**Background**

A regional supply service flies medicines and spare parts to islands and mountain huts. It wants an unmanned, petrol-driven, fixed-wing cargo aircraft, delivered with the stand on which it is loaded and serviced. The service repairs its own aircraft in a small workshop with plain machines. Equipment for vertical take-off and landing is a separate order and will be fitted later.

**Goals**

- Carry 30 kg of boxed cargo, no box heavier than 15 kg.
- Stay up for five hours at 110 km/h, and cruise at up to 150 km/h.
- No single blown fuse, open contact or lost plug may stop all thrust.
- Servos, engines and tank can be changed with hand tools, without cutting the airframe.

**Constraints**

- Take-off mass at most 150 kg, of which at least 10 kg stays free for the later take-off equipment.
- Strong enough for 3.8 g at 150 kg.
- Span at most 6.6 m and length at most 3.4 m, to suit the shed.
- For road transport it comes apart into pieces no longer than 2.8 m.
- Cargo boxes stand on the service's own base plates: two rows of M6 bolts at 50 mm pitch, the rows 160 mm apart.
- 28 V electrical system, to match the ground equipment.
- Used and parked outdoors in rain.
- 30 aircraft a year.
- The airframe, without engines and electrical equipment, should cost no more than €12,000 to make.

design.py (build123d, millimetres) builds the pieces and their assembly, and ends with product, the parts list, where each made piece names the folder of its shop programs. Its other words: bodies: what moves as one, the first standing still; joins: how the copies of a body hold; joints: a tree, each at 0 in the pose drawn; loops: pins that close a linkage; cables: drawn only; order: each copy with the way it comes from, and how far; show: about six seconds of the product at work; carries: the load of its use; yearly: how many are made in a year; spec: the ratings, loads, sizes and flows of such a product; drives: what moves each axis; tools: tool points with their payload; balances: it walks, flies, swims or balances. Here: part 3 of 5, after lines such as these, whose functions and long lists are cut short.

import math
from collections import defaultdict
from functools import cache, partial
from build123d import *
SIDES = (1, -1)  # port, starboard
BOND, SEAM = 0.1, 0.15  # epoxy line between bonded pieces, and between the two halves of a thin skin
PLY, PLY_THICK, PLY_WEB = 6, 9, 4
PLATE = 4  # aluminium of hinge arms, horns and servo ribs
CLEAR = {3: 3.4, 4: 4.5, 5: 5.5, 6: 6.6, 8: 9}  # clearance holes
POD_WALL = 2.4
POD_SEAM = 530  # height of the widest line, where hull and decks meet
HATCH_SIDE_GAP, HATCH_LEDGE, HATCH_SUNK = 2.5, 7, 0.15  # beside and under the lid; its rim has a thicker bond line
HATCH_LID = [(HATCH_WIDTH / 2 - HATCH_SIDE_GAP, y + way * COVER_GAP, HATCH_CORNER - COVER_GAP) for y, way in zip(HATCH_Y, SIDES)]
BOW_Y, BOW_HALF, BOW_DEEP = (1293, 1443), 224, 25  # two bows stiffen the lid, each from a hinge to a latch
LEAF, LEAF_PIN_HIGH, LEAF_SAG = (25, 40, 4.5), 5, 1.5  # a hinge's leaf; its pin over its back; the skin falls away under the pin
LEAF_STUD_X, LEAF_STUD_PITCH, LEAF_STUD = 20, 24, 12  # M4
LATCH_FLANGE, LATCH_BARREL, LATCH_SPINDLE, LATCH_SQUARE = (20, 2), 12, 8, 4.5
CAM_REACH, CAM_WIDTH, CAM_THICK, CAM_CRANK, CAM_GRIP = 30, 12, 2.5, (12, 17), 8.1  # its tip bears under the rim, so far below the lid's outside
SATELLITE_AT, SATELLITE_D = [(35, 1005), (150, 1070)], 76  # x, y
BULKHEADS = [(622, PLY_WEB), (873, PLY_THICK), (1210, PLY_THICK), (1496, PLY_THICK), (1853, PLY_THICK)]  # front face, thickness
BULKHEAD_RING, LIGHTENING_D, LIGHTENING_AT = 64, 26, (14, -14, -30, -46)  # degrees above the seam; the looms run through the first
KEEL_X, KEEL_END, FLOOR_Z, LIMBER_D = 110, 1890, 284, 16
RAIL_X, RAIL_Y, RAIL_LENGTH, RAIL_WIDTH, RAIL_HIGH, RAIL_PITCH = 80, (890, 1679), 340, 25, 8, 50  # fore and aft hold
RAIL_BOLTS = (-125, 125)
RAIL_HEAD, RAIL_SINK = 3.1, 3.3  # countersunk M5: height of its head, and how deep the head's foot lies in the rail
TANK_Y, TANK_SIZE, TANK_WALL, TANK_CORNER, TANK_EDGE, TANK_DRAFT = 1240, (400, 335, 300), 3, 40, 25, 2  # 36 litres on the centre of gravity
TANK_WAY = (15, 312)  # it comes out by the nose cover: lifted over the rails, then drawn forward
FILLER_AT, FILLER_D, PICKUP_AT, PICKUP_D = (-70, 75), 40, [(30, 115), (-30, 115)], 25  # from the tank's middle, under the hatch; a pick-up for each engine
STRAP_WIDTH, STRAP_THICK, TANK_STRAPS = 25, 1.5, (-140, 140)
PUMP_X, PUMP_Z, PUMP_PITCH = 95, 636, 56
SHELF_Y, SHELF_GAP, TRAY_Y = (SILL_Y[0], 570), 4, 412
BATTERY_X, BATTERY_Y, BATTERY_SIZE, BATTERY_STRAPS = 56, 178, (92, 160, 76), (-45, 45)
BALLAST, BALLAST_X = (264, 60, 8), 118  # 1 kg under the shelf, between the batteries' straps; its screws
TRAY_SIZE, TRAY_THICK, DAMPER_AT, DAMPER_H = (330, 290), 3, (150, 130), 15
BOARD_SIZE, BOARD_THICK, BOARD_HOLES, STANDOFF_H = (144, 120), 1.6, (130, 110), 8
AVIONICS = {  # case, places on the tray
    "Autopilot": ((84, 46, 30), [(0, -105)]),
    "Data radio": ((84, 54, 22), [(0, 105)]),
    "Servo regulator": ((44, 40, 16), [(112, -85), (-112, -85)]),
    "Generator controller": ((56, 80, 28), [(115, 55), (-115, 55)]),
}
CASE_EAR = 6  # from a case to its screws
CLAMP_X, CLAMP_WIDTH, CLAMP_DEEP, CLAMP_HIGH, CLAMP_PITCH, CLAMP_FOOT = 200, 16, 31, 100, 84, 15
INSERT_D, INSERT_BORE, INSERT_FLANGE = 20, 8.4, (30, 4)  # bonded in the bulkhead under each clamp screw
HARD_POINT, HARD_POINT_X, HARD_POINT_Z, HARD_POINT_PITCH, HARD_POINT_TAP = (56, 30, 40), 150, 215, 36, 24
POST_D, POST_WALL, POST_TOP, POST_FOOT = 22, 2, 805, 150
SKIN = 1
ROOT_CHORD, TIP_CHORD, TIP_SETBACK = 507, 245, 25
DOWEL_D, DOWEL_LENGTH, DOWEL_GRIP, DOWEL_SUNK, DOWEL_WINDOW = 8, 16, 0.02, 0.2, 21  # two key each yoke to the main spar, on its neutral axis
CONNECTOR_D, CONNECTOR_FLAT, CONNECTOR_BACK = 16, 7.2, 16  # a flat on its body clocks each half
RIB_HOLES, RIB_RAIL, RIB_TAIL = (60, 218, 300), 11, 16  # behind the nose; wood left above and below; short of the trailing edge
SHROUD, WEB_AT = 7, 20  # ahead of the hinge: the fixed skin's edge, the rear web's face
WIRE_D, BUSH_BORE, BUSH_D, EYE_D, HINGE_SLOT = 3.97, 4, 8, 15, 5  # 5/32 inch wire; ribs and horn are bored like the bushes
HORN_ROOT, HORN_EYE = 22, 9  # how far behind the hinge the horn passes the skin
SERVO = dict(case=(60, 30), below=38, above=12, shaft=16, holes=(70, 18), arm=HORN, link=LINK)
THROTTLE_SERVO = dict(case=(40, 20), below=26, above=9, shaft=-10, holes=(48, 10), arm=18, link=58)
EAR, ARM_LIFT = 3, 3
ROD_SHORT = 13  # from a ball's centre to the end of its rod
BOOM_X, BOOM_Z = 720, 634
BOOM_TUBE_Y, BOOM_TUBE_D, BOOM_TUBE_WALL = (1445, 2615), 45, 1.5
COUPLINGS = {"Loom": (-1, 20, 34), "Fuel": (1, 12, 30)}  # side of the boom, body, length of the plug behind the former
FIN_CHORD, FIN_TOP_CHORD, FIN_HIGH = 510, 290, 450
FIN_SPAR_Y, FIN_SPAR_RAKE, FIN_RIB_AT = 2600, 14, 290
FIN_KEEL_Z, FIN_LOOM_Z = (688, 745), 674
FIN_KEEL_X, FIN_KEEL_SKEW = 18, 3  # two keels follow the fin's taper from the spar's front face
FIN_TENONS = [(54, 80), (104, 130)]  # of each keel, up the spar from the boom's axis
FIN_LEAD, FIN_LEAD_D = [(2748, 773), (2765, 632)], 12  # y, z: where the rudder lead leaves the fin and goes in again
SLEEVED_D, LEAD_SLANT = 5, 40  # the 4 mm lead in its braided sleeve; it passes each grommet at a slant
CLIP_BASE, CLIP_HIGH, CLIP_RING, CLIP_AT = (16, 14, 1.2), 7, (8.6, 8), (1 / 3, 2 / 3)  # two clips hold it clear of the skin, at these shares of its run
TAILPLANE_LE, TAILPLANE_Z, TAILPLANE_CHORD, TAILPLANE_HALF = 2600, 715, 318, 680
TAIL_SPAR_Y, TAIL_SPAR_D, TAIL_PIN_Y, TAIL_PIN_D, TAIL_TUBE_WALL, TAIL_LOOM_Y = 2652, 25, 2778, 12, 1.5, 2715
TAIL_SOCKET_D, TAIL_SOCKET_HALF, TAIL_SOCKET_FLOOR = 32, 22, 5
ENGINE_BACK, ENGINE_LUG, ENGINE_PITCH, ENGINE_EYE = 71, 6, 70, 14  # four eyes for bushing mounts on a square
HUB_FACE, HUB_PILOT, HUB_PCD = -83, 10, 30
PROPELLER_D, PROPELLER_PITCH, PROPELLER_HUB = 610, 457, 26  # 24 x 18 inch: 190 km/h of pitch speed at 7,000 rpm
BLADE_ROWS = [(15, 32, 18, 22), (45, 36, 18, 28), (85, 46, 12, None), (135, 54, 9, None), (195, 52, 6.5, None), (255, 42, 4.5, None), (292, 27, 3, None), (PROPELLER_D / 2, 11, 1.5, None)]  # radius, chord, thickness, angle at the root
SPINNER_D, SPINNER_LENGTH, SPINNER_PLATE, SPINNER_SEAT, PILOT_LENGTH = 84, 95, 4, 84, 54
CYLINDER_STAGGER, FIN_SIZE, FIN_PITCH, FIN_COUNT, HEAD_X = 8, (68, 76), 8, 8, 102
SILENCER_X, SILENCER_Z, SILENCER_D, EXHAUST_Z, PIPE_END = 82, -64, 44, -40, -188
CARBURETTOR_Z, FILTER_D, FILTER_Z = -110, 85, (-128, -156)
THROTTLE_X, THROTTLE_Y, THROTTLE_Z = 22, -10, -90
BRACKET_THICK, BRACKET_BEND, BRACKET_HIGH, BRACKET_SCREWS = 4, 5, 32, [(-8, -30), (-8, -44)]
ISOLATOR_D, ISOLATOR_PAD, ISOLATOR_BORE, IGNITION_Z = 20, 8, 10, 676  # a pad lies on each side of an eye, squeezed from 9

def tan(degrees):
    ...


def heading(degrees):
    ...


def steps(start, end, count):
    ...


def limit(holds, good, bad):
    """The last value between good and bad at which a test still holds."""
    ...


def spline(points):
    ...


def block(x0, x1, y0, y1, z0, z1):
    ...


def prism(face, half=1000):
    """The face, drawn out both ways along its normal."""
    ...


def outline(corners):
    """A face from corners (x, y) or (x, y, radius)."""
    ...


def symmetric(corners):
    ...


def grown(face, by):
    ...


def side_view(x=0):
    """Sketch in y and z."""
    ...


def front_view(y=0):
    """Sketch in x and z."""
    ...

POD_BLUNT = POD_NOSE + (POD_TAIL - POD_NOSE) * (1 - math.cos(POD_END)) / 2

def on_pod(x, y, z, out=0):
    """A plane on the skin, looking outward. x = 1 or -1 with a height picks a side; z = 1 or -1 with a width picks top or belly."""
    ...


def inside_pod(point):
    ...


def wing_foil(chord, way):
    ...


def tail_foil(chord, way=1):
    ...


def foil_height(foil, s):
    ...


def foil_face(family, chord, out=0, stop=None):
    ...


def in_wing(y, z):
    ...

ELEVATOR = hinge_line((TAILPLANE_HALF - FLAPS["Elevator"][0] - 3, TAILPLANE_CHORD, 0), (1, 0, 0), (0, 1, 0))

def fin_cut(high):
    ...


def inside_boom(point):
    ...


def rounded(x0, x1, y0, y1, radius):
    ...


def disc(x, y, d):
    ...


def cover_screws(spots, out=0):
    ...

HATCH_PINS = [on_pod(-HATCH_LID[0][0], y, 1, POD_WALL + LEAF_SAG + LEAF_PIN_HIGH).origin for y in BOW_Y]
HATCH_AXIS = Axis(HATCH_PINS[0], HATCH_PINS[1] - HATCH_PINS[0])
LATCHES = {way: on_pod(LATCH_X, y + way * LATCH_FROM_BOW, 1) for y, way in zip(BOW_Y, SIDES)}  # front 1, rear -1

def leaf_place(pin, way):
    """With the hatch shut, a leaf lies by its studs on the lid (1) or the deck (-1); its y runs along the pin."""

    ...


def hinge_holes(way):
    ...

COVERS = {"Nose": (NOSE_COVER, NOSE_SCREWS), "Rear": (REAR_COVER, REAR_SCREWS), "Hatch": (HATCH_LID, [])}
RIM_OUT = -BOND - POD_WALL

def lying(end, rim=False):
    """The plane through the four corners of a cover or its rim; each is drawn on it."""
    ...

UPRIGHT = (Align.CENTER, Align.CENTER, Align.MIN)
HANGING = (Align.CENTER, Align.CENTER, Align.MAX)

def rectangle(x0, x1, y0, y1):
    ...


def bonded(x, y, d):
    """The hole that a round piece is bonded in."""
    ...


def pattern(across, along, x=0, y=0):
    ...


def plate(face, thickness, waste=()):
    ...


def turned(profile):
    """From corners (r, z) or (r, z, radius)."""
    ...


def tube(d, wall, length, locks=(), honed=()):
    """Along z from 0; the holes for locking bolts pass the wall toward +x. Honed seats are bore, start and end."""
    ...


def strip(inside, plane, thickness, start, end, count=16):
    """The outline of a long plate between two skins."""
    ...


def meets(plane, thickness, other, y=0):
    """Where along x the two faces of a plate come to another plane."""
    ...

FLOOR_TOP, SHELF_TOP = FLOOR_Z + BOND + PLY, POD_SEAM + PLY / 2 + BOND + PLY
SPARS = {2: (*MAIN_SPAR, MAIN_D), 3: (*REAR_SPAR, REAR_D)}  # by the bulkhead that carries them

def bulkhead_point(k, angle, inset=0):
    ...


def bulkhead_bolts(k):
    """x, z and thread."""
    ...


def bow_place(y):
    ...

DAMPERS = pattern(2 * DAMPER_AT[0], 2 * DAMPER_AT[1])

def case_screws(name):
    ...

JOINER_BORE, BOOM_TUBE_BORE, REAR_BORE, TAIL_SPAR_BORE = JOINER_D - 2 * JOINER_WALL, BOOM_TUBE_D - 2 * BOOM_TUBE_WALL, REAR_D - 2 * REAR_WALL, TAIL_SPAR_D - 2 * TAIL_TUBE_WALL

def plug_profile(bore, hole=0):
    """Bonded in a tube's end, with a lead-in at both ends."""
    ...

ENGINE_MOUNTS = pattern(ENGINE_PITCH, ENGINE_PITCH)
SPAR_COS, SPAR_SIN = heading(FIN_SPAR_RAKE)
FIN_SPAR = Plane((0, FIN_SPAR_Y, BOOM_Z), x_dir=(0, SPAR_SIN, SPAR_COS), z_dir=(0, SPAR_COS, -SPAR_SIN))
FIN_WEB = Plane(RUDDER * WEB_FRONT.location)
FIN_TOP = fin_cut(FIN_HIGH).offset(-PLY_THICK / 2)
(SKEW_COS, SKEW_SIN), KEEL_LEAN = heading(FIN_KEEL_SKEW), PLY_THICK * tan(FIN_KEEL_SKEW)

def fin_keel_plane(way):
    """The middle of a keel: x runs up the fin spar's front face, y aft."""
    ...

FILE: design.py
def on_fin_keel(y, z):
    plane = fin_keel_plane(1)
    return tuple(plane.to_local_coords(plane.intersect(Axis((0, y, z), (1, 0, 0)))))[:2]


def askew(width):
    """The length of the hole for a piece that passes a keel, or of the mortise for a keel."""
    return (width + 2 * BOND) / SKEW_COS + KEEL_LEAN


@cache
def make_fin_spar():
    lean = PLY_THICK * tan(FIN_SPAR_RAKE)
    with BuildPart() as spar:
        with BuildSketch():
            add(strip(inside_boom, FIN_SPAR, PLY_THICK, -BOOM_TUBE_D / 2 - PLY_THICK, min(meets(FIN_SPAR, PLY_THICK, FIN_TOP)) - BOND, 60))
            with Locations((lean / 2, 0)):
                SlotOverall((BOOM_TUBE_D + 2 * BOND) / SPAR_COS + lean, BOOM_TUBE_D + 2 * BOND, mode=Mode.SUBTRACT)
            add(bonded((FIN_LOOM_Z - BOOM_Z) / SPAR_COS + lean / 2, 0, CONNECTOR_D), mode=Mode.SUBTRACT)
            for start, end in FIN_TENONS:
                with Locations([((start + end) / 2, way * (FIN_KEEL_X - KEEL_LEAN / 2)) for way in SIDES]):
                    Rectangle(end - start + 2 * BOND, askew(PLY_THICK), mode=Mode.SUBTRACT)
        extrude(amount=PLY_THICK)
    return spar.part


@cache
def make_fin_keel():
    """A pair carries the tail socket by its two ends, and is tenoned through the fin spar; the inboard one takes the tailplane's pin."""
    (foot, lower), (upper, head) = FIN_TENONS
    tip, shoulder = KEEL_LEAN / 2, (PLY_THICK + BOND) / SKEW_COS + KEEL_LEAN / 2
    rear = [on_fin_keel(meets(side_view(), 0, FIN_WEB, z)[0] - BOND - KEEL_LEAN / 2, z) for z in FIN_KEEL_Z[::-1]]
    with BuildPart() as keel:
        with BuildSketch():
            add(outline([(foot, shoulder), (foot, tip), (lower, tip), (lower, shoulder), (upper, shoulder), (upper, tip), (head, tip), (head, shoulder), *rear]))
            for y, d in ((TAIL_SPAR_Y, TAIL_SOCKET_D), (TAIL_LOOM_Y, TAIL_SPAR_D), (TAIL_PIN_Y, TAIL_PIN_D)):
                with Locations(on_fin_keel(y, TAILPLANE_Z)):
                    SlotOverall(askew(d), d + 2 * BOND, rotation=90, mode=Mode.SUBTRACT)
        extrude(amount=PLY_THICK)
    return keel.part


@cache
def make_fin_rib():
    plane = fin_cut(FIN_RIB_AT)
    return plate(strip(inside_boom, plane, PLY, max(meets(plane, PLY, FIN_SPAR.offset(PLY_THICK))) + BOND, min(meets(plane, PLY, FIN_WEB)) - BOND), PLY)


@cache
def make_fin_top_rib():
    """Half in the fin, half in its cap."""
    short = 6
    face = Pos(short, 0) * foil_face(tail_foil, FIN_TOP_CHORD - short, -BOND, FIN_TOP_CHORD - short - RIB_TAIL)
    return plate(face, PLY_THICK, [rectangle(min(meets(FIN_TOP, PLY_THICK, FIN_WEB)) - BOND, 400, -50, 50)])


TAIL_SPAR_HALF = BOOM_X + TAIL_SOCKET_HALF - TAIL_SOCKET_FLOOR
SOCKET_SEAT, SOCKET_BORE = 2 * TAIL_SOCKET_HALF - TAIL_SOCKET_FLOOR, TAIL_SPAR_D / 2 + BOND
TAIL_SOCKET_PROFILE = [(SOCKET_BORE + 0.5, 0), (TAIL_SOCKET_D / 2, 0), (TAIL_SOCKET_D / 2, 2 * TAIL_SOCKET_HALF), (CLEAR[6] / 2, 2 * TAIL_SOCKET_HALF), (CLEAR[6] / 2, SOCKET_SEAT), (SOCKET_BORE, SOCKET_SEAT), (SOCKET_BORE, 0.5)]


@cache
def make_tail_socket():
    return turned(TAIL_SOCKET_PROFILE)


@cache
def make_spar_plug():
    """M6 through."""
    return turned(plug_profile(TAIL_SPAR_BORE, 6))


def make_tailplane_spar():
    return tube(TAIL_SPAR_D, TAIL_TUBE_WALL, 2 * TAIL_SPAR_HALF)


def make_tailplane_pin():
    return tube(TAIL_PIN_D, TAIL_TUBE_WALL, 2 * BOOM_X)


@cache
def make_tailplane_rib():
    holes = [bonded(y - TAILPLANE_LE, 0, d) for y, d in ((TAIL_SPAR_Y, TAIL_SPAR_D), (TAIL_LOOM_Y, CONNECTOR_D), (TAIL_PIN_Y, TAIL_PIN_D))]
    web = ELEVATOR.position.Y - WEB_AT - PLY_WEB - BOND
    return plate(foil_face(tail_foil, TAILPLANE_CHORD, -BOND, TAILPLANE_CHORD - RIB_TAIL), PLY, [*holes, rectangle(web, 400, -50, 50)])


# ---------------------------------------------------------------- bought parts

CAP_HEADS = {3: (5.5, 2.5), 4: (7, 3), 5: (8.5, 4), 6: (10, 5), 8: (13, 6)}  # ISO 4762: head, key
BUTTON_HEADS = {3: (5.7, 1.65, 2), 4: (7.6, 2.2, 2.5)}  # ISO 7380: head, height, key
LOCK_NUTS = {3: (5.5, 2.4, 4), 4: (7, 3.2, 5), 5: (8, 4.7, 6.2), 6: (10, 5.2, 7), 8: (13, 6.8, 9.2)}  # ISO 10511: flats, hexagon, height
NUTS = {3: (5.5, 2.4), 4: (7, 3.2), 12: (18, 6)}  # ISO 4032 and, for M12 x 1, ISO 4035
WASHERS = {3: (3.2, 7, 0.5), 4: (4.3, 9, 0.8), 5: (5.3, 10, 1), 6: (6.4, 12, 1.6), 8: (8.4, 16, 1.6)}  # ISO 7089


def hexagon(flats):
    return outline([tuple(flats / math.sqrt(3) * c for c in heading(60 * k)) for k in range(6)])


def screw(d, length, head, key):
    top = head[-1][1]
    with BuildPart() as piece:
        add(turned([(0, -length), (d / 2, -length), (d / 2, 0), *head, (0, top)]))
        extrude(Pos(0, 0, top) * hexagon(key), amount=-0.55 * top, mode=Mode.SUBTRACT)
    return piece.part


@cache
def make_cap_screw(d, length):
    across, key = CAP_HEADS[d]
    return screw(d, length, [(across / 2, 0), (across / 2, 0.9 * d), (across / 2 - 0.1 * d, d)], key)


@cache
def make_button_screw(d, length):
    across, high, key = BUTTON_HEADS[d]
    return screw(d, length, [(across / 2, 0), (across / 2, 0.15 * high), (0.4 * across, 0.6 * high), (0.62 * key, high)], key)


@cache
def make_rail_screw():
    """M5 x 25, countersunk; z = 0 is the foot of its head."""
    return screw(5, 25 - RAIL_HEAD, [(5, 2.5), (5, RAIL_HEAD)], 3)


@cache
def make_hexagon_bolt(d, length):
    with BuildPart() as bolt:
        extrude(hexagon(LOCK_NUTS[d][0]), amount=2 * d / 3)
        Cylinder(d / 2, length, align=HANGING)
    return bolt.part


@cache
def make_dowel():
    r = DOWEL_D / 2
    return turned([(0, 0), (r - 0.8, 0), (r, 0.8), (r, DOWEL_LENGTH - 0.8), (r - 0.8, DOWEL_LENGTH), (0, DOWEL_LENGTH)])


@cache
def make_nut(d):
    return plate(hexagon(NUTS[d][0]), NUTS[d][1], [disc(0, 0, d)])


@cache
def make_lock_nut(d):
    flats, body, high = LOCK_NUTS[d]
    with BuildPart() as nut:
        extrude(hexagon(flats), amount=body)
        Cylinder(0.47 * flats, high, align=UPRIGHT)
        Hole(d / 2)
    return nut.part


ANCHOR_D, ANCHOR_H = 12, 4.5  # ratchet receptacle M4: flange, height


@cache
def make_anchor_nut():
    return turned([(2, 0), (ANCHOR_D / 2, 0), (ANCHOR_D / 2, 1), (3.5, 1), (3.5, ANCHOR_H), (2, ANCHOR_H)])


@cache
def make_washer(d):
    bore, across, thick = WASHERS[d]
    return plate(disc(0, 0, across), thick, [disc(0, 0, bore)])


LARGE_WASHER = (6.4, 18, 1.6)  # ISO 7093, M6


@cache
def make_large_washer():
    bore, across, thick = LARGE_WASHER
    return plate(disc(0, 0, across), thick, [disc(0, 0, bore)])


@cache
def make_standoff():
    with BuildPart() as standoff:
        Cylinder(3.25, STANDOFF_H, align=UPRIGHT)
        chamfer(standoff.edges().filter_by(GeomType.CIRCLE), 0.44)
        extrude(Rot(0, 0, 30) * hexagon(5.5), amount=STANDOFF_H, mode=Mode.INTERSECT)
        with Locations((0, 0, STANDOFF_H)):
            Cylinder(1.5, 6, align=HANGING, mode=Mode.SUBTRACT)
        add(turned([(0, 0), (1.175, 0), (1.175, -0.75), (1.5, -0.75), (1.5, -5.7), (1.2, -6), (0, -6)]))
    return standoff.part


@cache
def make_bush():
    return plate(disc(0, 0, BUSH_D + 0.03), PLATE, [disc(0, 0, BUSH_BORE)])  # s7 in H7


PLUG_GRIP = 0.05  # the post plug's ribs are drawn as they lie in the tube; free, they stand 0.5 over
NYLON_WASHER = (13, 24, 2.5)  # M12
BARB = 0.5
GROMMETS = {"Filler": (FILLER_D, 32, TANK_WALL, 48, 2.2), "Pick-up": (PICKUP_D, 19, TANK_WALL, 31, 2), "Lead": (FIN_LEAD_D, 8, SKIN + 0.3, 16, 2), "Wall": (LIGHTENING_D, 20, PLY_WEB, 32, 2)}  # hole, bore, panel, across, flange
SEAL_SQUEEZE = 0.18  # of a tank grommet's wall, by the spigot in it


@cache
def make_cable_bush(hole, panel):
    """Its four fingers snap behind the panel."""
    r, bore, behind = hole / 2 - 0.03, hole / 2 - 1.2, -panel - 0.1
    with BuildPart() as bush:
        add(turned([(bore, 1.5), (r + 1.5, 1.5), (r + 1.5, 0), (r, 0), (r, behind), (r + BARB, behind), (r + BARB, behind - 0.5), (r - 0.3, behind - 2.5), (bore, behind - 2.5)]))
        with Locations(Pos(0, 0, -2), Pos(0, 0, -2) * Rot(0, 0, 90)):
            Box(2 * hole, 2, 2 * panel, align=HANGING, mode=Mode.SUBTRACT)
    return bush.part


@cache
def make_grommet(kind):
    """Pushed in from outside; its tapered lip springs out behind the panel."""
    hole, bore, panel, across, flange = GROMMETS[kind]
    lip = [(hole / 2, -panel), (hole / 2 + (hole - bore) / 5, -panel), (hole / 2 - 0.5, -panel - flange), (bore / 2, -panel - flange)]
    return turned([(bore / 2, flange, 0.2 * flange), (across / 2, flange, 0.4 * flange), (across / 2, 0), (hole / 2, 0), *lip])


LEAD_BORE = Pos(0, 0, -GROMMETS["Lead"][2]) * Rot(0, LEAD_SLANT, 0)


@cache
def make_lead_grommet():
    """Its bore leans toward +x, and grips the lead's sleeve."""
    _, bore, panel, _, flange = GROMMETS["Lead"]
    with BuildPart() as grommet:
        add(make_grommet("Lead"))
        with Locations((0, 0, flange)):
            Cylinder(bore / 2 + 1, 2 * flange + panel, align=HANGING)
        with Locations(LEAD_BORE):
            Cylinder(SLEEVED_D / 2, 2 * FIN_LEAD_D, mode=Mode.SUBTRACT)
    return grommet.part


@cache
def make_lead_clip():
    """Drawn latched; the lead runs along x."""
    ring, long = CLIP_RING
    with BuildPart() as clip:
        with BuildSketch():
            RectangleRounded(*CLIP_BASE[:2], 3)
        extrude(amount=CLIP_BASE[2])
        with BuildSketch(side_view()):
            Rectangle(SLEEVED_D, CLIP_HIGH, align=(Align.CENTER, Align.MIN))
            with Locations((0, CLIP_HIGH)):
                Circle(ring / 2)
                Circle(SLEEVED_D / 2, mode=Mode.SUBTRACT)
        extrude(amount=long / 2, both=True)
    return clip.part


def leaf_studs(way):
    return [(way * LEAF_STUD_X, side * LEAF_STUD_PITCH / 2, -LEAF_PIN_HIGH) for side in SIDES]


@cache
def make_hinge_leaf(way):
    """The lid's leaf (1) has the middle knuckle; the deck's (-1) has the outer two, and the pin, which lies on the y axis."""
    (wide, long, thick), pin, play = LEAF, 4, 0.1
    knuckles = [(-long / 4 + play, long / 4 - play)] if way > 0 else [(-long / 2, -long / 4), (long / 4, long / 2)]
    with BuildPart() as leaf:
        with BuildSketch(Plane.XY.offset(-LEAF_PIN_HIGH)):
            add(outline([(way * (LEAF_PIN_HIGH + 0.5), -long / 2), (way * wide, -long / 2, 3), (way * wide, long / 2, 3), (way * (LEAF_PIN_HIGH + 0.5), long / 2)]))
            add([rectangle(0, way * LEAF_STUD_X, *run) for run in knuckles])
        extrude(amount=thick)
        for start, end in knuckles:
            with Locations(front_view(end)):
                Cylinder(LEAF_PIN_HIGH, end - start, align=UPRIGHT)
        with Locations(front_view()):
            Cylinder((pin + play * (way > 0)) / 2, long, mode=Mode.SUBTRACT if way > 0 else Mode.ADD)
        with Locations(leaf_studs(way)):
            Cylinder(2, LEAF_STUD, align=HANGING)
    return leaf.part


CAM_SEAT = LATCH_BARREL + 0.3


@cache
def make_latch():
    """Its flange lies on z = 0."""
    (across, flange), bore = LATCH_FLANGE, LATCH_SPINDLE / 2 + 0.05
    return turned([(bore, flange), (across / 2 - flange, flange), (across / 2, flange / 4), (across / 2, 0), (6, 0), (6, -LATCH_BARREL), (bore, -LATCH_BARREL)])


@cache
def make_latch_spindle():
    """The slot in its head lies along the cam."""
    with BuildPart() as spindle:
        with Locations((0, 0, LATCH_FLANGE[1])):
            Cylinder(LATCH_SPINDLE / 2, LATCH_FLANGE[1] + CAM_SEAT, align=HANGING)
            Box(LATCH_SPINDLE, 1.2, LATCH_FLANGE[1], align=HANGING, mode=Mode.SUBTRACT)
        with Locations((0, 0, -CAM_SEAT)):
            Box(LATCH_SQUARE, LATCH_SQUARE, CAM_THICK - 0.2, align=HANGING)
            Cylinder(1.5, 12, mode=Mode.SUBTRACT)
    return spindle.part


@cache
def make_latch_cam():
    """Cranked up past the latch's nut; it points along x."""
    top = [(-CAM_WIDTH / 2, -CAM_SEAT), (CAM_CRANK[0], -CAM_SEAT), (CAM_CRANK[1], -CAM_GRIP), (CAM_REACH, -CAM_GRIP)]
    under = [(x + CAM_THICK / 2 * (x in CAM_CRANK), z - CAM_THICK) for x, z in reversed(top)]
    with BuildPart() as cam:
        with BuildSketch(front_view()):
            add(outline(top + under))
        extrude(amount=CAM_WIDTH / 2, both=True)
        add(prism(rounded(-CAM_WIDTH / 2, CAM_REACH, -CAM_WIDTH / 2, CAM_WIDTH / 2, CAM_WIDTH / 2 - 1)), mode=Mode.INTERSECT)
        Box(LATCH_SQUARE + 0.1, LATCH_SQUARE + 0.1, 2 * CAM_SEAT, align=HANGING, mode=Mode.SUBTRACT)
    return cam.part


@cache
def make_nylon_washer():
    bore, across, thick = NYLON_WASHER
    return plate(disc(0, 0, across), thick, [disc(0, 0, bore)])


@cache
def make_post_plug():
    tip = POST_D / 2 - POST_WALL + PLUG_GRIP
    root = tip - 1.2
    ribs = [corner for z in (-1.5, -4, -6.5, -9) for corner in ((root, z), (tip, z), (tip, z - 0.9), (root, z - 0.9))]
    return turned([(0, 3), (POST_D / 2, 3, 2), (POST_D / 2, 0), (root, 0), *ribs, (root, -11), (root - 1.2, -11), (root - 1.2, 0), (0, 0)])


DAMPER_D, DAMPER_PLATE, DAMPER_STUD = 15, 1.5, 10  # M4


@cache
def make_damper_stud():
    r = DAMPER_D / 2 - 0.3
    return turned([(0, -DAMPER_STUD), (2, -DAMPER_STUD), (2, 0), (r, 0), (r, DAMPER_PLATE), (0, DAMPER_PLATE)])


@cache
def make_damper_rubber():
    return turned([(0, DAMPER_PLATE), (DAMPER_D / 2, DAMPER_PLATE), (DAMPER_D / 2, DAMPER_H - DAMPER_PLATE), (0, DAMPER_H - DAMPER_PLATE)])


@cache
def make_mount_pad():
    """One pad of a bushing mount; its spigot is pressed half way through the eye."""
    bore, spigot, deep = ISOLATOR_BORE / 2, ENGINE_EYE / 2 + 0.1, -ENGINE_LUG / 2
    return turned([(bore, deep), (spigot, deep), (spigot, 0), (ISOLATOR_D / 2, 0), (ISOLATOR_D / 2, ISOLATOR_PAD, 1), (bore, ISOLATOR_PAD)])


# Servos and links
SPLINE_D, SPLINE_DEEP = 8, 6


def servo_case(servo):
    """Its ears lie on z = 0, its shaft on the z axis."""
    length, width = servo["case"]
    with BuildPart() as case:
        with BuildSketch(Plane((-servo["shaft"], 0, -servo["below"]))):
            RectangleRounded(length, width, 2.5)
        extrude(amount=servo["below"] + servo["above"])
        with BuildSketch(Plane((-servo["shaft"], 0, 0))):
            RectangleRounded(servo["holes"][0] + 7, width - 3, 2)
            with GridLocations(*servo["holes"], 2, 2):
                Circle(CLEAR[3] / 2, mode=Mode.SUBTRACT)
        extrude(amount=EAR)
        with Locations((0, 0, servo["above"])):
            Cylinder(SPLINE_D / 2 + 0.03, SPLINE_DEEP, align=HANGING, mode=Mode.SUBTRACT)
    return case.part


def lever(length):
    """On its shaft; z = 0 is the middle of the arm."""
    with BuildPart() as arm:
        with BuildSketch():
            Circle(SPLINE_D / 2 + 2.5)
            add(outline([(0, 6), (0, -6), (length, -HORN_EYE / 2), (length, HORN_EYE / 2)]))
            with Locations((length, 0)):
                Circle(HORN_EYE / 2)
                Circle(CLEAR[3] / 2, mode=Mode.SUBTRACT)
        extrude(amount=PLATE / 2, both=True)
        Cylinder(SPLINE_D / 2, PLATE / 2 + ARM_LIFT + SPLINE_DEEP, align=HANGING)
    return arm.part


@cache
def make_servo(throttle=False):
    return servo_case(THROTTLE_SERVO if throttle else SERVO)


@cache
def make_servo_arm(throttle=False):
    return lever((THROTTLE_SERVO if throttle else SERVO)["arm"])


@cache
def make_throttle_lever():
    return lever(THROTTLE_SERVO["arm"])


ROD_END_FEMALE_D = 3  # bore in the ball (H7)
ROD_END_FEMALE_TH = 3  # thread
ROD_END_FEMALE_B = 6  # ball width
ROD_END_FEMALE_C = 4.5  # eye width
ROD_END_FEMALE_HEAD = 12  # eye diameter
ROD_END_FEMALE_BALL = 7.94  # ball diameter
ROD_END_FEMALE_H = 21  # ball's centre to the end of the shank
ROD_END_FEMALE_TL = 10  # thread length
ROD_END_FEMALE_NECK = 6.5  # shank diameter
ROD_END_FEMALE_AF = 7  # hexagon across flats
ROD_END_FEMALE_HEX = 3  # hexagon length


@cache
def make_rod_end_female_body():
    with BuildPart() as body:
        with Locations(Location((0, 0, 0), (90, 0, 0))):
            Cylinder(ROD_END_FEMALE_HEAD / 2, ROD_END_FEMALE_C)
        fillet(body.edges().filter_by(GeomType.CIRCLE), ROD_END_FEMALE_C * 0.15)
        with Locations((0, 0, -ROD_END_FEMALE_H)):
            Cylinder(ROD_END_FEMALE_NECK / 2, ROD_END_FEMALE_H - ROD_END_FEMALE_BALL / 4 - ROD_END_FEMALE_HEAD / 4, align=(Align.CENTER, Align.CENTER, Align.MIN))
        with BuildSketch(Plane.XY.offset(-ROD_END_FEMALE_H)):
            RegularPolygon(ROD_END_FEMALE_AF / 2, 6, major_radius=False)
        extrude(amount=ROD_END_FEMALE_HEX)
        with Locations((0, 0, -ROD_END_FEMALE_H)):
            Cylinder(ROD_END_FEMALE_TH / 2, ROD_END_FEMALE_TL, align=(Align.CENTER, Align.CENTER, Align.MIN), mode=Mode.SUBTRACT)  # tapped
        with Locations(Location((0, ROD_END_FEMALE_C / 2, 0), (90, 0, 0)), Location((0, -ROD_END_FEMALE_C / 2, 0), (90, 0, 0))):
            Cylinder(ROD_END_FEMALE_BALL * 0.35 + ROD_END_FEMALE_HEAD * 0.15, ROD_END_FEMALE_C * 0.1, mode=Mode.SUBTRACT)  # the race lies a little below the eye's faces
        Sphere(ROD_END_FEMALE_BALL / 2 + 0.03, mode=Mode.SUBTRACT)
    return body.part


@cache
def make_rod_end_female_ball():
    with BuildPart() as ball:
        Sphere(ROD_END_FEMALE_BALL / 2)
        Box(ROD_END_FEMALE_BALL, ROD_END_FEMALE_B, ROD_END_FEMALE_BALL, mode=Mode.INTERSECT)
        with Locations(Location((0, 0, 0), (90, 0, 0))):
            Cylinder(ROD_END_FEMALE_D / 2, ROD_END_FEMALE_B, mode=Mode.SUBTRACT)
    return ball.part


@cache
def make_rod(link):
    with BuildPart() as rod:
        Cylinder(1.5, link - 2 * ROD_SHORT, align=HANGING)
    return rod.part


# Power plant
CRANK_D, CRANK_DEEP, CASE_NOSE, HUB_D, HUB_THICK, THROAT_D = 20, 18, -68, 44, 14, 26
HUB_BOLTS = [tuple(HUB_PCD / 2 * c for c in heading(30 + 60 * k)) for k in range(6)]
PLUG_CAP = Vector(HEAD_X + 30, 0, 20)  # where the lead enters

@cache
def make_engine():
    """Crankcase, generator, back plate, cylinders and carburettor."""
    front = ENGINE_BACK - ENGINE_LUG
    with BuildPart() as engine:
        with BuildSketch():
            add(outline([(0, CASE_NOSE), (18, CASE_NOSE), (21, -50), (33, -38, 8), (33, 40), (29, 40), (29, 44), (35, 44), (35, 62), (22, 62), (22, front), (0, front)]))
        revolve(axis=Axis.Y)
        with BuildSketch(front_view(ENGINE_BACK)):
            for angle in (45, -45):
                SlotCenterToCenter(ENGINE_PITCH * math.sqrt(2), ENGINE_EYE + 10, rotation=angle)
            add(rounded(-16, 16, BRACKET_SCREWS[1][1] - 8, 0, 5))
            Circle(32)
            with Locations(ENGINE_MOUNTS):
                Circle(ENGINE_EYE / 2, mode=Mode.SUBTRACT)
            with Locations(BRACKET_SCREWS):
                Circle(2, mode=Mode.SUBTRACT)
        extrude(amount=ENGINE_LUG)
        for side in SIDES:
            barrel = Plane((0, side * CYLINDER_STAGGER, 0), x_dir=(0, 1, 0), z_dir=(side, 0, 0))
            with BuildSketch(barrel.offset(20)):
                Circle(27)
            extrude(amount=HEAD_X - 20)
            with BuildSketch(barrel.offset(26)):
                RectangleRounded(60, 62, 8)
            extrude(amount=9)
            with BuildSketch(*(barrel.offset(HEAD_X - k * FIN_PITCH) for k in range(FIN_COUNT))):
                RectangleRounded(*FIN_SIZE, 16)
            extrude(amount=2.5)
            with BuildSketch(barrel.offset(HEAD_X)):
                with GridLocations(0, FIN_PITCH, 1, FIN_COUNT - 1):
                    Rectangle(FIN_SIZE[0] - 12, 2.5)
            extrude(amount=15)
            cap = Vector(side * PLUG_CAP.X, side * CYLINDER_STAGGER, PLUG_CAP.Z)
            with Locations(Plane(cap, z_dir=(side * 3, 0, 1))):
                Cylinder(10, 42, align=HANGING)
            with Locations((side * SILENCER_X, 0, EXHAUST_Z)):
                Box(27, 30, 22, align=UPRIGHT)
        with Locations((0, THROTTLE_Y, THROTTLE_Z - 9)):
            Box(2 * (THROTTLE_X - PLATE / 2 - ARM_LIFT), 36, 40, align=UPRIGHT)
        with Locations((0, THROTTLE_Y, CARBURETTOR_Z)):
            Cylinder(THROAT_D / 2, -CARBURETTOR_Z - 10, align=UPRIGHT)
        with BuildSketch(Plane((0, THROTTLE_Y, -46))):
            RectangleRounded(52, 50, 8)
        extrude(amount=20)
        with Locations(Plane((THROTTLE_X - PLATE / 2 - ARM_LIFT, THROTTLE_Y, THROTTLE_Z), z_dir=(1, 0, 0))):
            Cylinder(SPLINE_D / 2 + 0.03, SPLINE_DEEP, align=HANGING, mode=Mode.SUBTRACT)
        with Locations(front_view(CASE_NOSE)):
            Cylinder(CRANK_D / 2 + 0.03, CRANK_DEEP, align=HANGING, mode=Mode.SUBTRACT)
    return engine.part


@cache
def make_silencer():
    """Hangs from z = 0."""
    axis, r = SILENCER_Z - EXHAUST_Z, SILENCER_D / 2
    with BuildPart() as silencer:
        with Locations(front_view(52).shift_origin((0, 52, axis))):
            add(turned([(0, 0), (r, 0, 12), (r, 76, 12), (0, 76)]))
        Box(26, 28, -axis, align=HANGING)
        with Locations((0, 31, axis)):
            Cylinder(12, SILENCER_Z - PIPE_END, align=HANGING)
        with Locations((0, 31, PIPE_END - EXHAUST_Z)):
            Cylinder(11, SILENCER_Z - PIPE_END - r, align=UPRIGHT, mode=Mode.SUBTRACT)
    return silencer.part


@cache
def make_air_filter():
    top, bottom, r = FILTER_Z[0] - CARBURETTOR_Z, FILTER_Z[1] - CARBURETTOR_Z, FILTER_D / 2
    return turned([(0, 0), (THROAT_D / 2, 0), (THROAT_D / 2, top + 3), (r, top), (r, top - 4), (r - 2, top - 4), (r - 2, bottom + 4), (r, bottom + 4), (r, bottom), (0, bottom - 4)])


@cache
def make_crank_hub():
    """Its face is z = 0: six M5 on a 30 circle round a 10 pilot."""
    back = HUB_FACE - CASE_NOSE - CRANK_DEEP
    with BuildPart() as hub:
        add(turned([(0, back), (CRANK_D / 2, back), (CRANK_D / 2, -HUB_THICK), (HUB_D / 2, -HUB_THICK), (HUB_D / 2, 0), (HUB_PILOT / 2 - 0.03, 0), (HUB_PILOT / 2 - 0.03, PILOT_LENGTH), (0, PILOT_LENGTH)]))
        with Locations(HUB_BOLTS):
            Cylinder(2.5, HUB_THICK, align=HANGING, mode=Mode.SUBTRACT)
        with Locations((0, 0, PILOT_LENGTH)):
            Cylinder(2.5, 20, align=HANGING, mode=Mode.SUBTRACT)
    return hub.part


def hub_holes():
    return [disc(0, 0, HUB_PILOT), *(disc(x, y, 5.2) for x, y in HUB_BOLTS)]


@cache
def make_hub_plate(d):
    return plate(disc(0, 0, d), SPINNER_PLATE, hub_holes())


@cache
def make_propeller():
    sections = []
    for radius, chord, thick, angle in BLADE_ROWS:
        along, ahead = heading(angle or math.degrees(math.atan(PROPELLER_PITCH / (math.tau * radius))))
        plane = Plane((radius, 0, PROPELLER_HUB / 2), x_dir=(0, along, ahead), z_dir=(1, 0, 0))
        sides = [[plane.from_local_coords((chord / 2 * c, way * thick / 2 * s * (1 + 0.3 * c))) for c, s in map(heading, steps(0, 180, 6))] for way in SIDES]
        sections.append(Wire([spline(points) for points in sides]))
    blade = Solid.make_loft(sections)
    with BuildPart() as propeller:
        Cylinder(HUB_D / 2 + 4, PROPELLER_HUB, align=UPRIGHT)
        add(blade)
        add(blade.rotate(Axis.Z, 180))
        add([prism(face) for face in hub_holes()], mode=Mode.SUBTRACT)
    return propeller.part


@cache
def make_spinner():
    """Stands on its back plate; one screw draws it down."""
    r, seat = SPINNER_D / 2, SPINNER_SEAT - SPINNER_PLATE
    with BuildPart() as spinner:
        with BuildSketch(Plane.XZ):
            with BuildLine():
                outside = TangentArc((r, 0), (5, SPINNER_LENGTH), tangent=(-0.06, 1))
                inside = TangentArc((r - 1.5, 0), (8, seat + 6), tangent=(-0.06, 1))
                Polyline(outside @ 1, (4.5, SPINNER_LENGTH), (4.5, seat), (CLEAR[5] / 2, seat), (CLEAR[5] / 2, seat - 6), (8, seat - 6), inside @ 1)
                Line(inside @ 0, outside @ 0)
            make_face()
        revolve(axis=Axis.Z)
        add(prism(side_view().location * rounded(-20, 20, -20, PROPELLER_HUB + 2, 6)), mode=Mode.SUBTRACT)
    return spinner.part


IGNITION = (56, 30, 22)


@cache
def make_ignition():
    return plate(rounded(-IGNITION[0] / 2, IGNITION[0] / 2, -IGNITION[2] / 2, IGNITION[2] / 2, 3), IGNITION[1])


# Fuel and electrics
FILLER_HIGH, PICKUP_HIGH, PUMP_D, PUMP_LENGTH, FOOT = 24, 34, 28, 76, 2
FILL_BARB, VENT_BARB = (-40, 0, 17), (0, 0, FILLER_HIGH + 12)  # their tips on the filler
FEED_BARB_D = 5  # for hose of 4 bore, from the pick-up to the engines
FILL_HOSE_D, FILL_BORE, FILL_BARB_D = 9, 6, 7  # the vent is the overflow too, so it is as wide as the filling line
ELBOW_HIGH, ELBOW_REACH, ELBOW_STUD = 10, 20, 19


def barbed_spigot(kind):
    """Corners from the seat down through the grommet, to the barb's lead-in."""
    hole, bore, panel, _, flange = GROMMETS[kind]
    r, under = (bore + SEAL_SQUEEZE * (hole - bore)) / 2, -panel - 2 * flange
    return [(r, 0), (r, under), (r + BARB, under), (r + BARB, under - 1), (bore / 2 - 0.5, under - 5)]


def make_filler():
    """Closed: the fuel comes in by the barb at its side, and the tank breathes through the barb on top."""
    r, spigot = FILLER_D / 2, barbed_spigot("Filler")
    bore, end = spigot[-1][0] - 2, spigot[-1][1]
    with BuildPart() as filler:
        add(turned([(0, VENT_BARB[2]), (FILL_BARB_D / 2, VENT_BARB[2]), (FILL_BARB_D / 2, FILLER_HIGH), (r + 8, FILLER_HIGH, 3), (r + 8, 10), (r + 1, 10), (r + 1, 3), (r + 6, 3), (r + 6, 0), *spigot, (bore, end), (bore, 10), (0, 10)]))
        with Locations(Plane(FILL_BARB, z_dir=(1, 0, 0))):
            Cylinder(FILL_BARB_D / 2, r, align=UPRIGHT)
    return filler.part


@cache
def make_fuel_elbow():
    """Its barb points to +x."""
    with BuildPart() as elbow:
        extrude(hexagon(16), amount=ELBOW_HIGH)
        Cylinder(6, ELBOW_STUD, align=HANGING)
        with Locations(Plane((0, 0, ELBOW_HIGH / 2 + 1), z_dir=(1, 0, 0))):
            Cylinder(FEED_BARB_D / 2, ELBOW_REACH, align=UPRIGHT)
    return elbow.part


COUPLING_FRONT = 14


@cache
def make_coupling(kind):
    """Socket and plug as one, its flange on z = 0."""
    _, d, length = COUPLINGS[kind]
    r = d / 2
    return turned([(0, -COUPLING_FRONT), (r, -COUPLING_FRONT), (r, 0), (r + 3, 0), (r + 3, 2), (r, 2), (r, 6), (r + 2, 6), (r + 2, 18), (r - 1, 20), (r - 2, length), (0, length)])


def make_pickup():
    r, spigot, foot = PICKUP_D / 2, barbed_spigot("Pick-up"), 2 * TANK_WALL - TANK_SIZE[2]
    with BuildPart() as pickup:
        add(turned([(0, PICKUP_HIGH), (r, PICKUP_HIGH, 2), (r, 3), (r + 7, 3), (r + 7, 0), *spigot, (5, spigot[-1][1]), (5, foot + 30), (8, foot + 30), (8, foot), (0, foot)]))
        with Locations((0, 0, PICKUP_HIGH / 2)):
            Cylinder(FEED_BARB_D / 2, 2 * r, rotation=(0, 90, 0), align=UPRIGHT)
    return pickup.part


@cache
def make_pump():
    """On its foot, with a spigot at each end."""
    with BuildPart() as pump:
        with BuildSketch():
            RectangleRounded(PUMP_PITCH + 12, 20, 3)
            with GridLocations(PUMP_PITCH, 0, 2, 1):
                Circle(CLEAR[4] / 2, mode=Mode.SUBTRACT)
        extrude(amount=FOOT)
        Box(PUMP_PITCH - 14, PUMP_D / 2, PUMP_D / 2, align=UPRIGHT)
        with Locations((0, 0, FOOT + PUMP_D / 2)):
            Cylinder(PUMP_D / 2, PUMP_PITCH - 12, rotation=(0, 90, 0))
        for way in SIDES:
            with Locations((0, way * 8, FOOT + PUMP_D / 2 + 4)):
                Cylinder(FEED_BARB_D / 2, PUMP_LENGTH / 2, rotation=(0, 90 * way, 0), align=UPRIGHT)
    return pump.part


@cache
def make_battery():
    with BuildPart() as battery:
        Box(*BATTERY_SIZE, align=UPRIGHT)
        fillet(battery.edges().filter_by(Axis.Y), 4)
    return battery.part


def strap(corners, closure):
    """Round what it holds, with its closure on top."""
    inner, top = outline(symmetric(corners)), corners[-1][1]
    with BuildPart() as loop:
        with BuildSketch(front_view()):
            add(grown(inner, STRAP_THICK))
            add(rectangle(-18, 18, top, top + closure))
            add(inner, mode=Mode.SUBTRACT)
        extrude(amount=STRAP_WIDTH / 2, both=True)
    return loop.part


@cache
def make_battery_strap():
    return strap([(BATTERY_SIZE[0] / 2, -PLY), (BATTERY_SIZE[0] / 2, BATTERY_SIZE[2], 4)], 2 * STRAP_THICK)


@cache
def make_tank_strap():
    half, high = TANK_SIZE[1] / 2, TANK_SIZE[2]
    return strap([(half, -PLY), (half, high / 2, 100), (half - high / 2 * tan(TANK_DRAFT), high, TANK_EDGE)], 8)


@cache
def make_case(name):
    length, width, high = AVIONICS[name][0]
    with BuildPart() as case:
        with BuildSketch():
            RectangleRounded(length, width, 4)
        extrude(amount=high)
        chamfer(case.edges().group_by(Axis.Z)[-1], 1.5)
        with BuildSketch():
            SlotCenterToCenter(length + 2 * CASE_EAR, 12)
            with GridLocations(length + 2 * CASE_EAR, 0, 2, 1):
                Circle(CLEAR[3] / 2, mode=Mode.SUBTRACT)
        extrude(amount=FOOT)
    return case.part


STUD = 14
TOGGLE = [(9, 0), (9, 3), (6, 6), (2, 7), (3, 22, 2.5), (0, 22)]
PANEL_UNITS = {  # what stands outside the skin, on an M12 x 1 stud; a switch's lever and contact case are one with it
    "Satellite antenna": [(SATELLITE_D / 2, 0), (SATELLITE_D / 2, 3), (SATELLITE_D / 2 - 8, 6), (0, 7)],
    "Radio aerial": [(11, 0), (11, 6), (7, 10), (6, 60, 5), (0, 60)],
    "Air data port": [(10, 0), (10, 2), (6, 7), (1, 8), (1, 3), (0, 3)],
    "Static port": [(10, 0), (9, 1), (0.5, 1), (0.5, -2), (0, -2)],
    "Fuel valve": [(11, 0), (11, 3), (8, 4), (8, 12, 1), (0, 12)],
    "Fuel vent": [(10, 0), (10, 2), (4, 4), (4, 25), (FILL_BORE / 2, 25), (FILL_BORE / 2, 4), (0, 4)],
    "Ignition switch": TOGGLE,
    "Master switch": TOGGLE,
    "Safety plug": [(9, 0), (9, 3), (7, 3), (7, 10), (9, 12), (9, 20, 2), (0, 20)],
}


@cache
def make_panel_unit(name):
    return turned([(0, -STUD), (6, -STUD), (6, 0), *PANEL_UNITS[name]])


PLUG_NOSE, PLUG_FLOAT = (5, 9), 1  # radius, reach; the socket's insert follows the plug so far off centre


def connector(flange, face):
    """Mates on z = 0; its flange lies behind the rib, and its flat looks to +x."""
    r = CONNECTOR_D / 2
    with BuildPart() as half:
        add(turned([*face, (r, 0), (r, -flange), (r + 3, -flange), (r + 3, -flange - 2), (r - 1, -flange - 2), (r - 1, -CONNECTOR_BACK), (0, -CONNECTOR_BACK)]))
        add(block(CONNECTOR_FLAT, r + 1, -r, r, -flange, 1), mode=Mode.SUBTRACT)
    return half.part


@cache
def make_socket():
    r, deep = PLUG_NOSE[0] + PLUG_FLOAT, PLUG_NOSE[1] + 0.5
    return connector(PLY, [(0, -deep), (r, -deep), (r, -0.6), (r + 0.6, 0)])


@cache
def make_plug():
    r, nose = PLUG_NOSE
    return connector(PLY_THICK, [(0, nose), (r - 1, nose), (r, nose - 1), (r, 0)])


# ---------------------------------------------------------------- putting it together

PLACES, BODIES = defaultdict(list), defaultdict(list, airframe=[])
JOINS, JOINTS, LOOPS, DRIVES, ORDER = [], [], [], [], []
PORT, AFT, UP = Vector(1, 0, 0), Vector(0, 1, 0), Vector(0, 0, 1)
HAND = {1: "Port", -1: "Starboard"}
TURN_OVER = Rot(180, 0, 0)


def numbers(vector):
    return [round(value, 5) for value in vector]


def along(origin, way, x_dir=None):
    """A place whose z points that way."""
    return Location(Plane(origin, x_dir=x_dir, z_dir=way))


def turn(frame, way):
    return (frame * Pos(way)).position - frame.position


def across(side, x, thickness):
    """The place of a plate that stands from x outward on that side."""
    return side_view(x if side > 0 else -x - thickness).location


def sided(frame, side):
    """A port frame on either side: y and z are mirrored, and x still points to port."""
    plane = Plane(frame)
    origin, x_dir, z_dir = (Vector(side * v.X, v.Y, v.Z) for v in (plane.origin, plane.x_dir, plane.z_dir))
    return along(origin, z_dir, x_dir * side)


def copy(name, place, body="airframe", **joins):
    PLACES[name].append(place)
    label = f"{name}-{len(PLACES[name])}"
    BODIES[body].append(label)
    for kind, others in joins.items():
        JOINS.extend([label, other, kind] for other in others)
    return label


class Bench:
    """What is put together in one place. Places and ways are given in its frame."""

    def __init__(self, name, frame=Location(), body="airframe"):
        self.name, self.frame, self.body, self.steps = name.lower(), frame, body, []

    def step(self, labels, *moves):
        moves = [turn(self.frame, move) for move in moves]
        way = {"from": numbers(moves[0].normalized()), "travel": round(moves[0].length)} if len(moves) == 1 else {"path": [numbers(move) for move in moves]}
        self.steps.append({"put": labels, **(way if moves else {})})
        return list(labels)

    def put(self, name, places, *moves, body=None, **joins):
        places = places if isinstance(places, list) else [places]
        return self.step([copy(name, self.frame * place, body or self.body, **joins) for place in places], *moves)

    def drive(self, name, places, travel, body=None, **joins):
        """Screws, nuts and washers come along their own axis."""
        return self.put(name, places, turn(places[0], UP * travel), body=body, **joins)

    def take(self, other, *moves):
        ORDER.append({"group": other.name, "steps": other.steps})
        self.step([f"@{other.name}"], *moves)

    def lay(self, how, name, places, **joins):
        """Straps are tied, cloth is wound and foam is poured where it lies."""
        labels = self.put(name, places, **joins)
        self.steps[-1]["in_place"] = how
        return labels

    def bolt(self, d, length, places, grip, travel=40, name=None):
        """Screws, each with a washer and a lock nut behind the grip."""
        self.drive(name or f"Screw M{d}x{length}", places, length + travel)
        self.drive(f"Washer M{d}", [place * Pos(0, 0, -grip) * TURN_OVER for place in places], travel)
        self.drive(f"Lock nut M{d}", [place * Pos(0, 0, -grip - WASHERS[d][2]) * TURN_OVER for place in places], travel)


def hinge(name, on, frame, limits=None, **more):
    """About the frame's z."""
    JOINTS.append({"name": name, "type": "hinge", "on": on, "moves": name, "at": numbers(frame.position), "axis": numbers(turn(frame, UP)), **({"range": limits} if limits else {}), **more})


# Pod


def inner_seat(place, radius, inward):
    """How deep a nut lies whose rim bears on the curved skin."""
    rim = [place.origin + (place.x_dir * c + place.y_dir * s) * radius for c, s in map(heading, range(0, 360, 30))]
    return inward + limit(lambda deep: all(inside_pod(seat := point - place.z_dir * deep) and seat.Y > POD_BLUNT for point in rim), 5, -1)


def fit_panel_unit(bench, name, place):
    """place lies on the skin's inner face."""
    bench.drive(name, [place.offset(POD_WALL).location], 60)  # on a bed of sealant
    fit_panel_nut(bench, place)


def fit_panel_nut(bench, place):
    seat = place.offset(-inner_seat(place, NYLON_WASHER[1] / 2, 0)).location * TURN_OVER
    bench.drive("Nylon washer", [seat], 40)
    bench.drive("Nut M12", [seat * Pos(0, 0, NYLON_WASHER[2])], 40)


TRAY_TOP = DAMPER_H + TRAY_THICK


def build_shelf(frames):
    bench = Bench("equipment shelf", Pos(0, TRAY_Y, SHELF_TOP))
    shelf = bench.put("Shelf", Pos(0, -TRAY_Y, -PLY), glue=frames)
    seats = [Pos(side * BALLAST_X, BATTERY_Y - TRAY_Y, 0) for side in SIDES]
    bench.put("Ballast", Pos(0, BATTERY_Y - TRAY_Y, -PLY - BALLAST[2]), UP * -30)
    bench.drive("Washer M6", seats, 30)
    bench.drive("Screw M6x16", [seat * Pos(0, 0, WASHERS[6][2]) for seat in seats], 40)
    parts = [("Damper stud", Location()), ("Damper rubber", Location()), ("Damper stud", Pos(0, 0, DAMPER_H) * TURN_OVER)]
    bench.step([copy(name, bench.frame * Pos(x, y) * place) for x, y in DAMPERS for name, place in parts], UP * 60)
    bench.drive("Washer M4", [Pos(x, y, -PLY) * TURN_OVER for x, y in DAMPERS], 20)
    bench.drive("Nut M4", [Pos(x, y, -PLY - WASHERS[4][2]) * TURN_OVER for x, y in DAMPERS], 20)
    bench.put("Tray", Pos(0, 0, DAMPER_H), UP * 30)
    bench.drive("Washer M4", [Pos(x, y, TRAY_TOP) for x, y in DAMPERS], 30)
    bench.drive("Lock nut M4", [Pos(x, y, TRAY_TOP + WASHERS[4][2]) for x, y in DAMPERS], 30)
    bench.drive("Standoff", [Pos(x, y, TRAY_TOP) for x, y in pattern(*BOARD_HOLES)], 30)
    bench.drive("Nut M3", [Pos(x, y, DAMPER_H) * TURN_OVER for x, y in pattern(*BOARD_HOLES)], 30)
    bench.put("Power board", Pos(0, 0, TRAY_TOP + STANDOFF_H), UP * 30)
    bench.drive("Screw M3x6", [Pos(x, y, TRAY_TOP + STANDOFF_H + BOARD_THICK) for x, y in pattern(*BOARD_HOLES)], 30)
    for name, (_, places) in AVIONICS.items():
        bench.put(name, [Pos(x, y, TRAY_TOP) for x, y in places], UP * 60)
    bench.drive("Screw M3x6", [Pos(x, y, TRAY_TOP + FOOT) for name in AVIONICS for x, y in case_screws(name)], 50)
    for side in SIDES:
        place = Pos(side * BATTERY_X, BATTERY_Y - TRAY_Y)
        battery = bench.put("Battery", place, UP * 80)
        bench.lay("tied", "Battery strap", [place * Pos(0, y) for y in BATTERY_STRAPS], tie=battery + shelf)
    return bench


TANK_TOP = Vector(0, TANK_Y, FLOOR_TOP + TANK_SIZE[2])
TANK_MOVES = UP * TANK_WAY[0], AFT * -TANK_WAY[1], UP * 620
TANK_FITTINGS = {"Filler": [FILLER_AT], "Pick-up": PICKUP_AT}


def tank_seat(name, k=0):
    return TANK_TOP + Vector(*TANK_FITTINGS[name][k], GROMMETS[name][-1])


def fit_tank(aircraft):
    """It goes into the finished pod, and comes out the same way."""
    bench = Bench("fuel tank")
    tank = bench.put("Tank", Pos(TANK_TOP - UP * TANK_SIZE[2] / 2))
    grommets = {name: bench.put(f"{name} grommet", [Pos(TANK_TOP + Vector(at)) for at in places], UP * 20, snap=tank) for name, places in TANK_FITTINGS.items()}
    aircraft.take(bench, *TANK_MOVES)
    aircraft.lay("tied", "Tank strap", [Pos(x, TANK_Y, FLOOR_TOP) * Rot(0, 0, 90) for x in TANK_STRAPS], tie=tank + ["Tank floor-1"])
    for name, travel in zip(grommets, (40, TANK_SIZE[2] + 20)):
        for k, grommet in enumerate(grommets[name]):  # the starboard pick-up's barb looks to starboard
            aircraft.put(name, Pos(tank_seat(name, k)) * Rot(0, 0, 180 * k), UP * travel, press=[grommet])


def build_hold(name, middle, keels):
    bench = Bench(name, Pos(0, 0, FLOOR_TOP))
    bench.put(name, Pos(0, 0, -PLY), glue=keels)
    bench.put("Payload rail", [Pos(side * RAIL_X, middle) for side in SIDES], UP * 30)
    foot = RAIL_HIGH - RAIL_SINK
    bench.bolt(5, 25, [Pos(side * RAIL_X, middle + y, foot) for side in SIDES for y in RAIL_BOLTS], foot + PLY, name="Rail screw")
    return bench


CLAMP = {2: ("Main spar clamp", 1), 3: ("Rear spar clamp", -1)}  # and the way from its bulkhead
PUMP_Y = BULKHEADS[3][0]
LOOM_HOLES = [bulkhead_point(k, LIGHTENING_AT[0], BULKHEAD_RING / 2) for k in range(4)]


def build_frames():
    bench = Bench("pod frames")
    keels = bench.put("Keel", [across(side, KEEL_X - PLY / 2, PLY) for side in SIDES])
    bulkheads = []
    for k, (y, thickness) in enumerate(BULKHEADS):
        place = front_view(y + thickness).location
        bulkheads += bench.put(f"Bulkhead {'ABCDE'[k]}", place, UP * 200 if k else AFT * -50, glue=keels)
        if k == 0:
            bench.put("Wall seal", place, UP * 40, glue=bulkheads)
            bench.drive("Wall grommet", [along((side * LOOM_HOLES[0].X, y, LOOM_HOLES[0].Y), -AFT) for side in SIDES], 20, snap=bulkheads)
        if k in (1, 4):
            bench.put("Hard point", [Pos(side * HARD_POINT_X, y + thickness + HARD_POINT[1] / 2, HARD_POINT_Z) for side in SIDES], AFT * 60)
            seats = [along((x, y, z), -AFT) for x, z, _ in bulkhead_bolts(k)]
            bench.drive("Large washer", seats, 40)
            bench.drive("Screw M6x30", [seat * Pos(0, 0, LARGE_WASHER[2]) for seat in seats], 60)
    sills = [bench.put("Sill", along((0, 0, POD_SEAM - side * PLY / 2), UP * side, PORT * side), PORT * side * 150, glue=bulkheads)[0] for side in SIDES]
    bench.put("Tank floor", Pos(0, TANK_Y, FLOOR_TOP - PLY), *TANK_MOVES, glue=keels)
    for name, middle in zip(("Payload floor", "Aft floor"), RAIL_Y):
        bench.take(build_hold(name, middle, keels), UP * 620)
    bench.take(build_shelf(sills), UP * 360)
    bench.put("Fuel pump", [along((side * PUMP_X, PUMP_Y, PUMP_Z), -AFT, PORT * side) for side in SIDES], AFT * -10, UP * 260)
    seats = [along((x, PUMP_Y + PLY_THICK, z), AFT) for x, z, d in bulkhead_bolts(3) if d == 4]
    bench.drive("Washer M4", seats, 20)
    bench.bolt(4, 20, [seat * Pos(0, 0, WASHERS[4][2]) for seat in seats], WASHERS[4][2] + PLY_THICK + FOOT)
    for k, (name, way) in CLAMP.items():  # the inserts are bonded with both clamps on a dummy spar, which lines up their bores
        y, z, _ = SPARS[k]
        seats = [along((x, y - way * (CLAMP_DEEP + PLY_THICK), z), AFT * -way) for x, z, thread in bulkhead_bolts(k) if thread == 8]
        bench.drive("Clamp insert", seats, 30, glue=bulkheads[k : k + 1])
        bench.put(name, [along((side * CLAMP_X - way * CLAMP_WIDTH / 2, y, z), PORT * way, AFT * way) for side in SIDES], AFT * way * 10, UP * 260)
        bench.drive("Washer M8", [seat * Pos(0, 0, INSERT_FLANGE[1]) for seat in seats], 40)
        bench.drive("Screw M8x30", [seat * Pos(0, 0, INSERT_FLANGE[1] + WASHERS[8][2]) for seat in seats], 50)
    return bench, bulkheads, sills


def build_deck(name, end, frames):
    bench = Bench(name)
    deck = bench.put(name, Location(), glue=frames)
    rim = bench.put(f"{end} rim", lying(end, True), UP * -350, glue=deck)
    for place in cover_screws(COVERS[end][1]):
        bench.put("Anchor nut", place.offset(-inner_seat(place, ANCHOR_D / 2, BOND / 2 - RIM_OUT)).location * TURN_OVER, place.z_dir * -30, glue=rim)
    return bench


def lid_clears_wing(angle):
    front = [on_pod(x, HATCH_LID[0][1], 1, POD_WALL + 2 * BOND).origin - HATCH_AXIS.position for x in steps(0, BOW_HALF, 28)]
    points = [HATCH_AXIS.position + point.rotate(Axis((0, 0, 0), HATCH_AXIS.direction), -angle) for point in front]
    return all(h > foil_height(wing_foil(ROOT_CHORD, 1), s) + SKIN for s, h in (in_wing(point.Y, point.Z) for point in points))


HATCH_SWING, HATCH_PIVOT = round(limit(lid_clears_wing, 180, 200), 2), along(HATCH_AXIS.position, HATCH_AXIS.direction)
SWUNG = HATCH_PIVOT * Rot(0, 0, -HATCH_SWING) * HATCH_PIVOT.inverse()


def fit_stud_nuts(bench, way, inward):
    for place, _ in hinge_holes(way):
        seat = place.offset(-inner_seat(place, WASHERS[4][1] / 2, inward)).location * TURN_OVER
        bench.drive("Washer M4", [seat], 20)
        bench.drive("Lock nut M4", [seat * Pos(0, 0, WASHERS[4][2])], 20)


def fit_hatch_rim(deck, bulkhead):
    deck.put("Hatch rim", Pos(0, 0, -HATCH_SUNK) * lying("Hatch", True), UP * -350, glue=["Aft deck-1", bulkhead])
    for pin in HATCH_PINS:
        fixed = leaf_place(pin, -1)
        deck.step([copy("Hatch hinge", fixed), copy("Hatch hinge leaf", SWUNG * leaf_place(pin, 1), "hatch lid")], turn(fixed, UP * 30))
    fit_stud_nuts(deck, -1, BOND - RIM_OUT)


def fit_hatch_lid(aircraft):
    """It shuts flush on its rim, and a quarter turn takes each latch's cam under the rim's port side."""
    bench = Bench("hatch lid", SWUNG, "hatch lid")
    lid = bench.put("Hatch lid", lying("Hatch"))
    bench.put("Hatch bow", [bow_place(y) for y in BOW_Y], UP * -90, glue=lid)
    hinge(bench.body, "airframe", HATCH_PIVOT, [0, HATCH_SWING], holds_by="hand")
    for name, (way, place) in zip(("front latch", "rear latch"), LATCHES.items()):
        seat = place.offset(POD_WALL + BOND / 2).location * Rot(0, 0, -90 * way)
        unit = bench.step([copy("Latch", bench.frame * seat, bench.body), copy("Latch spindle", bench.frame * seat, name)], place.z_dir * 40)
        fit_panel_nut(bench, place)
        bench.put("Latch cam", seat, place.z_dir * -30, body=name)
        washer = seat * Pos(0, 0, -CAM_SEAT - CAM_THICK) * TURN_OVER
        bench.drive("Washer M3", [washer], 20, name)
        bench.drive("Screw M3x6", [washer * Pos(0, 0, WASHERS[3][2])], 20, name)
        hinge(name, bench.body, bench.frame * along(place.origin, place.z_dir * -way), [0, 90], after={bench.body: HATCH_SWING}, holds_by=unit)
    aircraft.take(bench, turn(SWUNG * leaf_place(HATCH_PINS[0], 1), UP * -40))
    nuts = Bench("hatch nuts", bench.frame, bench.body)
    fit_stud_nuts(nuts, 1, 0)
    aircraft.steps += nuts.steps
